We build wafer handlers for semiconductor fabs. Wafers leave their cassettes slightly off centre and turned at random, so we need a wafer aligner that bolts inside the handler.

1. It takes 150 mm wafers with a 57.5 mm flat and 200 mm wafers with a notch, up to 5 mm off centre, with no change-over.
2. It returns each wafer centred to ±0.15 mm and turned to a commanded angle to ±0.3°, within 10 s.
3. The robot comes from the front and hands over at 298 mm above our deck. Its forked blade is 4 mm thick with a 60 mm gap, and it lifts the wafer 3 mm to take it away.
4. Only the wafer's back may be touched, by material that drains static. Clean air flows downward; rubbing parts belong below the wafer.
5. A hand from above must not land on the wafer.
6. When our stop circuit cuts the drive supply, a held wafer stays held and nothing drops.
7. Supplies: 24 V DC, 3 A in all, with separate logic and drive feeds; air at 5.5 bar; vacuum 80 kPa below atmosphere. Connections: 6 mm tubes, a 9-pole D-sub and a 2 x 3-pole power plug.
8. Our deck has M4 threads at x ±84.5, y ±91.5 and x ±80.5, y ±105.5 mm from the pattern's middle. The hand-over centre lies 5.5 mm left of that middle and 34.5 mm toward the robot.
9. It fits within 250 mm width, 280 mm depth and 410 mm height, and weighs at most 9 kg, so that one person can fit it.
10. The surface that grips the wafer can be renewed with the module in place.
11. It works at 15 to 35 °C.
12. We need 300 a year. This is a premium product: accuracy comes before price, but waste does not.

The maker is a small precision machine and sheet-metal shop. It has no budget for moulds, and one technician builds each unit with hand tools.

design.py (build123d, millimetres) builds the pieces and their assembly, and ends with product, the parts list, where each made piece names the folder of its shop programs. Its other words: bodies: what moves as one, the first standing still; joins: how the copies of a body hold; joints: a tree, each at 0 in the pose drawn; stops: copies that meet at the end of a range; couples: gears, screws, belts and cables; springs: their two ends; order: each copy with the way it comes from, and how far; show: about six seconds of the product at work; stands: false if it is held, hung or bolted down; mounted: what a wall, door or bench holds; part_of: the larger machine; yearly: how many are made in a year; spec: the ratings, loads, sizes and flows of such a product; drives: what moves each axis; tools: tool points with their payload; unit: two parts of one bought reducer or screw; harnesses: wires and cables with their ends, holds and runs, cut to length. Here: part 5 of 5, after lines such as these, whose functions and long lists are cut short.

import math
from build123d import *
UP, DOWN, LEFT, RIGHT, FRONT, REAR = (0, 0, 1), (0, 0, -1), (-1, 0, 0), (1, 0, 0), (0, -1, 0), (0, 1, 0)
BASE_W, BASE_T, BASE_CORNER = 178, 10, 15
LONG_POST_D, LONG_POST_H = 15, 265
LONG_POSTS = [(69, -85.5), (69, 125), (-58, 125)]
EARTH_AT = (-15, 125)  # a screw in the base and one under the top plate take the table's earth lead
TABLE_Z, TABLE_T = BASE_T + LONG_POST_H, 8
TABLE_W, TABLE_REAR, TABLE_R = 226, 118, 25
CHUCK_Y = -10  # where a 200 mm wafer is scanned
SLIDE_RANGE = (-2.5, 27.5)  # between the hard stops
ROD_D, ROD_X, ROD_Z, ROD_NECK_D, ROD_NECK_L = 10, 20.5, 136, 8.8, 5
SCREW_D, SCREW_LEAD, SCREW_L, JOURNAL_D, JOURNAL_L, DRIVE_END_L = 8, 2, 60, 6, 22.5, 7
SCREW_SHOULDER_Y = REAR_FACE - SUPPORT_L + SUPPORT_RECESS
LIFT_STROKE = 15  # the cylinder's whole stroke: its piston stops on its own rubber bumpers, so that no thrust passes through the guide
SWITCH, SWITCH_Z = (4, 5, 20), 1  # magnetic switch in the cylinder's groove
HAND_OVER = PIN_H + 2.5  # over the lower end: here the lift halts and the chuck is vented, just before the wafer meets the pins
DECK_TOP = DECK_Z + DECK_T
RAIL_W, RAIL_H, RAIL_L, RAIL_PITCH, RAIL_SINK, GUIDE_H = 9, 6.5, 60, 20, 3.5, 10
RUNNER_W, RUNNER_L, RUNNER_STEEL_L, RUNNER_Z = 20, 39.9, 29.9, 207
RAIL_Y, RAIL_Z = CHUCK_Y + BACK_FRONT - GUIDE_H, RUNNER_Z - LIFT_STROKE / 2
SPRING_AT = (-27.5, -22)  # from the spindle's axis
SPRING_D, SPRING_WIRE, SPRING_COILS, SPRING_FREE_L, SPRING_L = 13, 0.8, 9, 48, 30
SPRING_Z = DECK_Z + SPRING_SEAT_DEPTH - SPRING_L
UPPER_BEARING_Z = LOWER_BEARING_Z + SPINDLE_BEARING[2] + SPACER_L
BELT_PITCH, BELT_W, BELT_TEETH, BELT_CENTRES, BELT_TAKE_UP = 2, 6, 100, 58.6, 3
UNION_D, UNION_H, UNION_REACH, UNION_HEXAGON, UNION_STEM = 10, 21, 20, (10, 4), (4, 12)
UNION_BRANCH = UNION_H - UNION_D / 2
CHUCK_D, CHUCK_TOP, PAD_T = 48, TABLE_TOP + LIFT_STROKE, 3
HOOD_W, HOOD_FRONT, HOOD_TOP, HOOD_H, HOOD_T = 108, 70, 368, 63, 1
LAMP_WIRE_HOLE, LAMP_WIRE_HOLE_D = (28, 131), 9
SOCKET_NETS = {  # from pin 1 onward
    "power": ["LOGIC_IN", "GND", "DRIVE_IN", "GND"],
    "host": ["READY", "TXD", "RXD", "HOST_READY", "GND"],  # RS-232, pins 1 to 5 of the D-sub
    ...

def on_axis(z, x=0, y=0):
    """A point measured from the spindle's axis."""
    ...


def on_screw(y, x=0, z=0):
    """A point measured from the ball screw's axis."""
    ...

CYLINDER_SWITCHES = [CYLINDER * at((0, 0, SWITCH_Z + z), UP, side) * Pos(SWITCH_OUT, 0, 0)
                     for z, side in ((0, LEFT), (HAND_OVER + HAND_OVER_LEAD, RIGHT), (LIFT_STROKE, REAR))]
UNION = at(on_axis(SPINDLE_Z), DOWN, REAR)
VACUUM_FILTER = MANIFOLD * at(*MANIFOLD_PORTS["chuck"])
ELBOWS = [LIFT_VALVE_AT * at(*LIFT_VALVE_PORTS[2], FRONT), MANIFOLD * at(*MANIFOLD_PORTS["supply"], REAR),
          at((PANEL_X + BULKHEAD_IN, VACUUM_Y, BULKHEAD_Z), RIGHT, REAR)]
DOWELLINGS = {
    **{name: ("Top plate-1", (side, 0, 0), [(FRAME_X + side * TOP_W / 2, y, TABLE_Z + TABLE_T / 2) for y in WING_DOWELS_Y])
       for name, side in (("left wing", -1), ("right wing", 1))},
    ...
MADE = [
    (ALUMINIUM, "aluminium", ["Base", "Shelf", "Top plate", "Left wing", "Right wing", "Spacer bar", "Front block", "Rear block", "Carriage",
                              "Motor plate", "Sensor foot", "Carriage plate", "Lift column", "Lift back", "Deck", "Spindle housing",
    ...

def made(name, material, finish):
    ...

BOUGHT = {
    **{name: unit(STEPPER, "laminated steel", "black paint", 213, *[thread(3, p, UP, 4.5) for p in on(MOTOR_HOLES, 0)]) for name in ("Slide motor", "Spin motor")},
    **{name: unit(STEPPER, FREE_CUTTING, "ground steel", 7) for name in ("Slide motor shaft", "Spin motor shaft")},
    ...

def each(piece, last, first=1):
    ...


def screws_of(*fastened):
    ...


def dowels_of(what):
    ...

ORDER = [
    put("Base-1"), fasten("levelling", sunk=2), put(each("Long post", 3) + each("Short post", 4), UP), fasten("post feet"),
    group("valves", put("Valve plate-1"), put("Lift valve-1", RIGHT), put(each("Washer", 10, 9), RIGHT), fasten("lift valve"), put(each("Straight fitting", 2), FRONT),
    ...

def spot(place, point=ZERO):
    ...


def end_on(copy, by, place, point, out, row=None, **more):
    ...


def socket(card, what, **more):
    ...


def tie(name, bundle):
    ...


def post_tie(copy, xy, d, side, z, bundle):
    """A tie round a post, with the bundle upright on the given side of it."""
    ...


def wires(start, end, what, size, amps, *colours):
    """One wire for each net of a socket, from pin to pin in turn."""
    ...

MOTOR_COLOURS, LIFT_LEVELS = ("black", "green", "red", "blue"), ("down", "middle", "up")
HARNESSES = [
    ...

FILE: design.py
    {"name": "Lift switches", "after": "@lift",
     "ends": {**{name: end_on(f"Cylinder switch-{k + 1}", "lead", CYLINDER_SWITCHES[k], (0, 0, SWITCH[2]), UP, REAR, pitch=1.1) for k, name in enumerate(LIFT_LEVELS)},
              "plug": socket("Carriage", "lift switches")},
     "holds": {"t1": tie("lift column", 2.7)},
     "runs": [["down", 126, [-52, -10, 197], [-57, -22, 210], [-40, -54, 216], "t1", 95, [40, -68, 212], "plug"],
              ["middle", 98, [-30, -12, 196], [-40, -25, 200], [-42, -42, 205], [-26, -62, 214], "t1"],
              ["up", 150, [-40, 2, 198], [-46, 9, 206], [-59, -2, 211], [-58, -28, 216], [-40, -57, 219], "t1"]],
     "wires": [[net, f"{name}.{pin}", f"plug.{2 * k + pin}", f"AWG28 {colour}", 0.01]
               for k, name in enumerate(LIFT_LEVELS) for pin, net, colour in ((1, f"{name.upper()}_SWITCH", "brown"), (2, "GND", "blue"))]},
    {"name": "Table earth", "after": "@table",
     "ends": {"base": {"on": "Base-1", "by": "ring M3", "at": [*EARTH_AT, BASE_T], "out": LEFT, "row": UP},
              "table": {"on": "Top plate-1", "by": "ring M3", "at": [*EARTH_AT, TABLE_Z], "out": LEFT, "row": DOWN}},
     "holds": {name: post_tie("Long post-3", LONG_POSTS[2], LONG_POST_D, RIGHT, z, 2) for name, z in (("t1", 45), ("t2", 142), ("t3", 240))},
     "runs": [["base", 50, "t1", 98, "t2", 99, "t3", 50, "table"]],
     "wires": [["FRAME", "base.1", "table.1", "AWG20 green-yellow"]]},
    {"name": "Edge sensor", "after": "@table",
     "ends": {"main": socket("Main", "edge sensor"), "sensor": socket("Sensor", "edge sensor")},
     "holds": {name: post_tie("Long post-2", LONG_POSTS[1], LONG_POST_D, FRONT, z, 4.6) for name, z in (("t1", 120), ("t2", 185))},
     "runs": [["main", 130, "t1", 65, "t2", 95, "sensor"]],
     "cables": [{"kind": "7x0.08 screened cable", "d": 4.4, "from": "main", "to": "sensor",
                 "cores": [[net, str(k), str(k), colour, 0.1] for k, (net, colour) in
                           enumerate(zip(SOCKET_NETS["edge sensor"], ("red", "black", "white", "green", "yellow", "blue", "brown", "screen")), 1)]}]},
    {"name": "Lamp", "after": "@table",
     "ends": {"sensor": socket("Sensor", "lamp"), "lamp": socket("Lamp", "lamp")},
     "holds": {"t1": tie("sensor column", 2)},
     "runs": [["sensor", 85, [28, 118, 252], [*LAMP_WIRE_HOLE, 270], "t1", 68, [20, 128, 324], [4, 119, 335], "lamp"]],
     "wires": wires("sensor", "lamp", "lamp", "AWG26", 0.02, "red", "black")},
]

product = {
    "name": "Wafer pre-aligner",
    "yearly": 300,
    "part_of": "wafer handling system",
    "stands": False,
    "mounted": ["Base-1"],
    "pieces": {**{name: made(name, material, finish) for material, finish, names in MADE for name in names}, **BOUGHT},

    "bodies": {
        "frame": ["Base-1"],
        "carriage": ["Carriage-1", *each("Ball bush", 2), *each("Large washer", 4), "Ball nut-1", "Slide flag-1", "Carriage plate-1", "Lift column-1", "Rail-1",
                     "Lift cylinder-1", *each("Cylinder switch", 3), *each("Throttle", 2), *each("Board standoff", 9, 6), "Carriage board-1", "Tie mount-5",
                     *dowels_of("carriage plate"), *dowels_of("lift column"), "Clip standoff-1", "Cable clip-2",
                     *each("Clamp standoff", 4, 3), *each("Ribbon clamp", 4, 3), "Spring guide-1", "Balance spring-1",
                     *screws_of("bushes, front", "bushes, rear", "ball nut", "flag", "carriage plate", "lift column", "cylinder", "rail", "carriage board",
                                "moving clamp", "carriage clip", "spring guide")],
        "lift": ["Deck-1", "Lift back-1", "Runner-1", "Piston rod-1", "Spindle housing-1", *each("Spindle bearing outer", 2), "Spin motor-1",
                 *each("Washer", 8, 5), "Timing belt-1", "Union body-1", "Union fork-1", *each("Sensor standoff", 2), "Slot sensor-3",
                 "Float bush-1", "Large washer-5", "Cable clip-1", "Wave washer-1",
                 *screws_of("runner", "deck", "piston rod", "housing", "spin motor", "fork", "spin sensor", "deck clip")],
        "spindle": ["Spindle-1", *each("Spindle bearing inner", 2), "Inner spacer-1", "Spindle collar-1", "Lock nut-1", "Spindle pulley-1", "Home disc-1",
                    "Chuck hub-1", "Chuck pad-1", "Chuck screw-1", "Drive pin-1", "Nose O-ring-1", "Union rotor-1",
                    *screws_of("spindle pulley", "spindle pulley, second", "home disc")],
        "spin rotor": ["Spin motor shaft-1", "Motor pulley-1", *screws_of("motor pulley", "motor pulley, second")],
        "slide rotor": ["Ball screw-1", "Support inner rings-1", "Journal nut-1", "Beam coupling-1", "Slide motor shaft-1", *screws_of("coupling")],
    },
    "joins": [
        *[[copy, "Top plate-1", "press"] for copy in each("Rest pin", 6)],
        *[[copy, host, "press"] for what, (host, way, points) in DOWELLINGS.items() for copy in dowels_of(what)],
        *[[copy, f"End cover-{k // 2 % 2 + 1}", "press"] for k, copy in enumerate(each("Clinch nut", 8))],  # clinched: the sheet flows into their undercut
        *[[copy, "Lift cylinder-1", "clamp"] for copy in each("Cylinder switch", 3)],
        # tie mounts, nameplate and thermal pads stick by an adhesive film
        *[[copy, host, "glue"] for copy, host in zip(each("Tie mount", 7), ["Base-1"] * 3 + ["Connector panel-1", "Lift column-1", "Sensor column-1", "Shelf-1"])],
        ["Nameplate-1", "Base-1", "glue"], ["Band filter-1", "Top plate-1", "glue"], ["Drive pin-1", "Chuck hub-1", "press"],
        ["Chuck pad-1", "Chuck hub-1", "glue"],  # conductive epoxy, cured with the lapped pad face down on a flat and both rims in a vee
        ["Power receptacle-1", "Connector panel-1", "snap"], ["Line sensor-1", "Sensor board-1", "solder"],
        *[[copy, "Main board-1", "solder"] for copy in each("Motor driver", 2)],
        *[[copy, "Heat sink-1", "glue"] for copy in each("Thermal pad", 2)],
    ],
    "joints": [
        {"name": "slide", "type": "slide", "on": "frame", "moves": "carriage", "at": on_axis(ROD_Z, ROD_X), "axis": REAR, "range": SLIDE_RANGE},
        {"name": "lift", "type": "slide", "on": "carriage", "moves": "lift", "at": (0, RAIL_Y + RAIL_H, RUNNER_Z), "axis": UP, "range": (-LIFT_STROKE, 0)},
        {"name": "spin", "type": "hinge", "on": "lift", "moves": "spindle", "at": on_axis(UPPER_BEARING_Z), "axis": UP},
        {"name": "spin motor", "type": "hinge", "on": "lift", "moves": "spin rotor", "at": on_axis(DECK_TOP, y=BELT_CENTRES), "axis": UP},
        {"name": "slide screw", "type": "hinge", "on": "frame", "moves": "slide rotor", "at": on_screw(SCREW_SHOULDER_Y), "axis": REAR},
    ],
    "stops": [{"joint": "slide", "at": end, "between": ["Carriage-1", stop]} for end, stop in zip(SLIDE_RANGE, ["Stop screw-1", *screws_of("rear stop")])]
    + [{"joint": "lift", "at": end, "between": ["Piston rod-1", "Lift cylinder-1"]} for end in (-LIFT_STROKE, 0)],
    "couples": [
        {"follows": "slide screw", "drive": "slide", "ratio": -360 / SCREW_LEAD, "between": ["Ball screw-1", "Ball nut-1"], "unit": True},
        {"follows": "spin motor", "drive": "spin", "between": ["Motor pulley-1", "Spindle pulley-1"], "belt": "Timing belt-1"},  # 3 to 1 by their teeth
    ],
    "springs": [{"copy": "Balance spring-1", "from": ["carriage", on_axis(SPRING_Z, *SPRING_AT)], "to": ["lift", on_axis(SPRING_Z + SPRING_L, *SPRING_AT)]}],
    "drives": [
        # a third of the holding torque at 900 rpm, through a lead of 2
        {"joint": "slide", "by": ["Slide motor-1", "Slide motor shaft-1"], "rated": 240, "peak": 360, "speed": 30, "brake": False},
        # bore 12 at 5.5 bar, half of it for a moving load; downward, on the rod's side, three quarters of these
        {"joint": "lift", "by": ["Lift cylinder-1", "Piston rod-1"], "rated": 31, "peak": 62, "speed": 50, "brake": False},
        # half of the holding torque, geared 3 to 1
        {"joint": "spin", "by": ["Spin motor-1", "Spin motor shaft-1"], "rated": 0.39, "peak": 0.6, "speed": 360, "brake": False},
    ],
    "tools": [{"on": "Chuck pad-1", "at": on_axis(CHUCK_TOP), "payload_kg": 0.1}],  # a 200 mm wafer weighs 53 g
    "order": ORDER,
    "harnesses": HARNESSES,
    "show": [
        {"move": {"slide": 26}, "seconds": 1},  # its rim into the beam
        {"move": {"spin": 360}, "seconds": 1.2, "steady": True},  # scan the rim
        {"move": {"spin": 420, "slide": 2 - CHUCK_Y}, "seconds": 0.6},  # offset along the slide, wafer over the pins
        {"move": {"lift": HAND_OVER - LIFT_STROKE}, "seconds": 0.4},  # halt just over the pins, and vent the chuck
        {"move": {"lift": -LIFT_STROKE}, "seconds": 0.3},  # set it down
        {"move": {"slide": -CHUCK_Y}, "seconds": 0.3},  # chuck under the wafer's centre
        {"move": {"lift": 0}, "seconds": 0.6},
        {"move": {"spin": 720}, "seconds": 1.2},  # flat to the commanded angle
        {"move": {"slide": 0}, "seconds": 0.6},  # out to the robot
    ],
    "spec": {
        "grams": 7650,
        "size": [TABLE_W, None, HOOD_TOP + 2],
        "wafer": 200, "rpm": 60, "volts": 24, "watts": 30, "bar": 5.5, "range_c": [15, 35],
        "vacuum": ["Chuck pad-1", "Chuck hub-1", "Spindle-1", "Union rotor-1", "Union body-1", "Valve manifold-1"], "mbar": 200,
        "mates": [["Chuck pad-1", "wafer chuck 200", on_axis(CHUCK_TOP), UP],  # a centre chuck, which leaves the rim free for the beam
                  ["Bulkhead fitting-1", "push-in 6"], ["Bulkhead fitting-2", "push-in 6"], ["Signal socket-1", "D-sub 9"],
                  ["Power receptacle-1", "Mini-Fit 2x3"], ["Motor plate-1", "NEMA 17 mount"]],
        "flows": [  # the chuck's suction, 0.8 bar below the room: pad to rotary union, and through the open vacuum valve
            {"of": "air", "bar": 0.8, "in": on_axis(CHUCK_TOP - PAD_T / 2), "out": spot(UNION, (UNION_REACH / 2, 0, UNION_BRANCH)), "bore": 1.5},
            {"of": "air", "bar": 0.8, "in": spot(VACUUM_FILTER), "out": spot(ELBOWS[1]), "bore": 1.5}],
    },
}
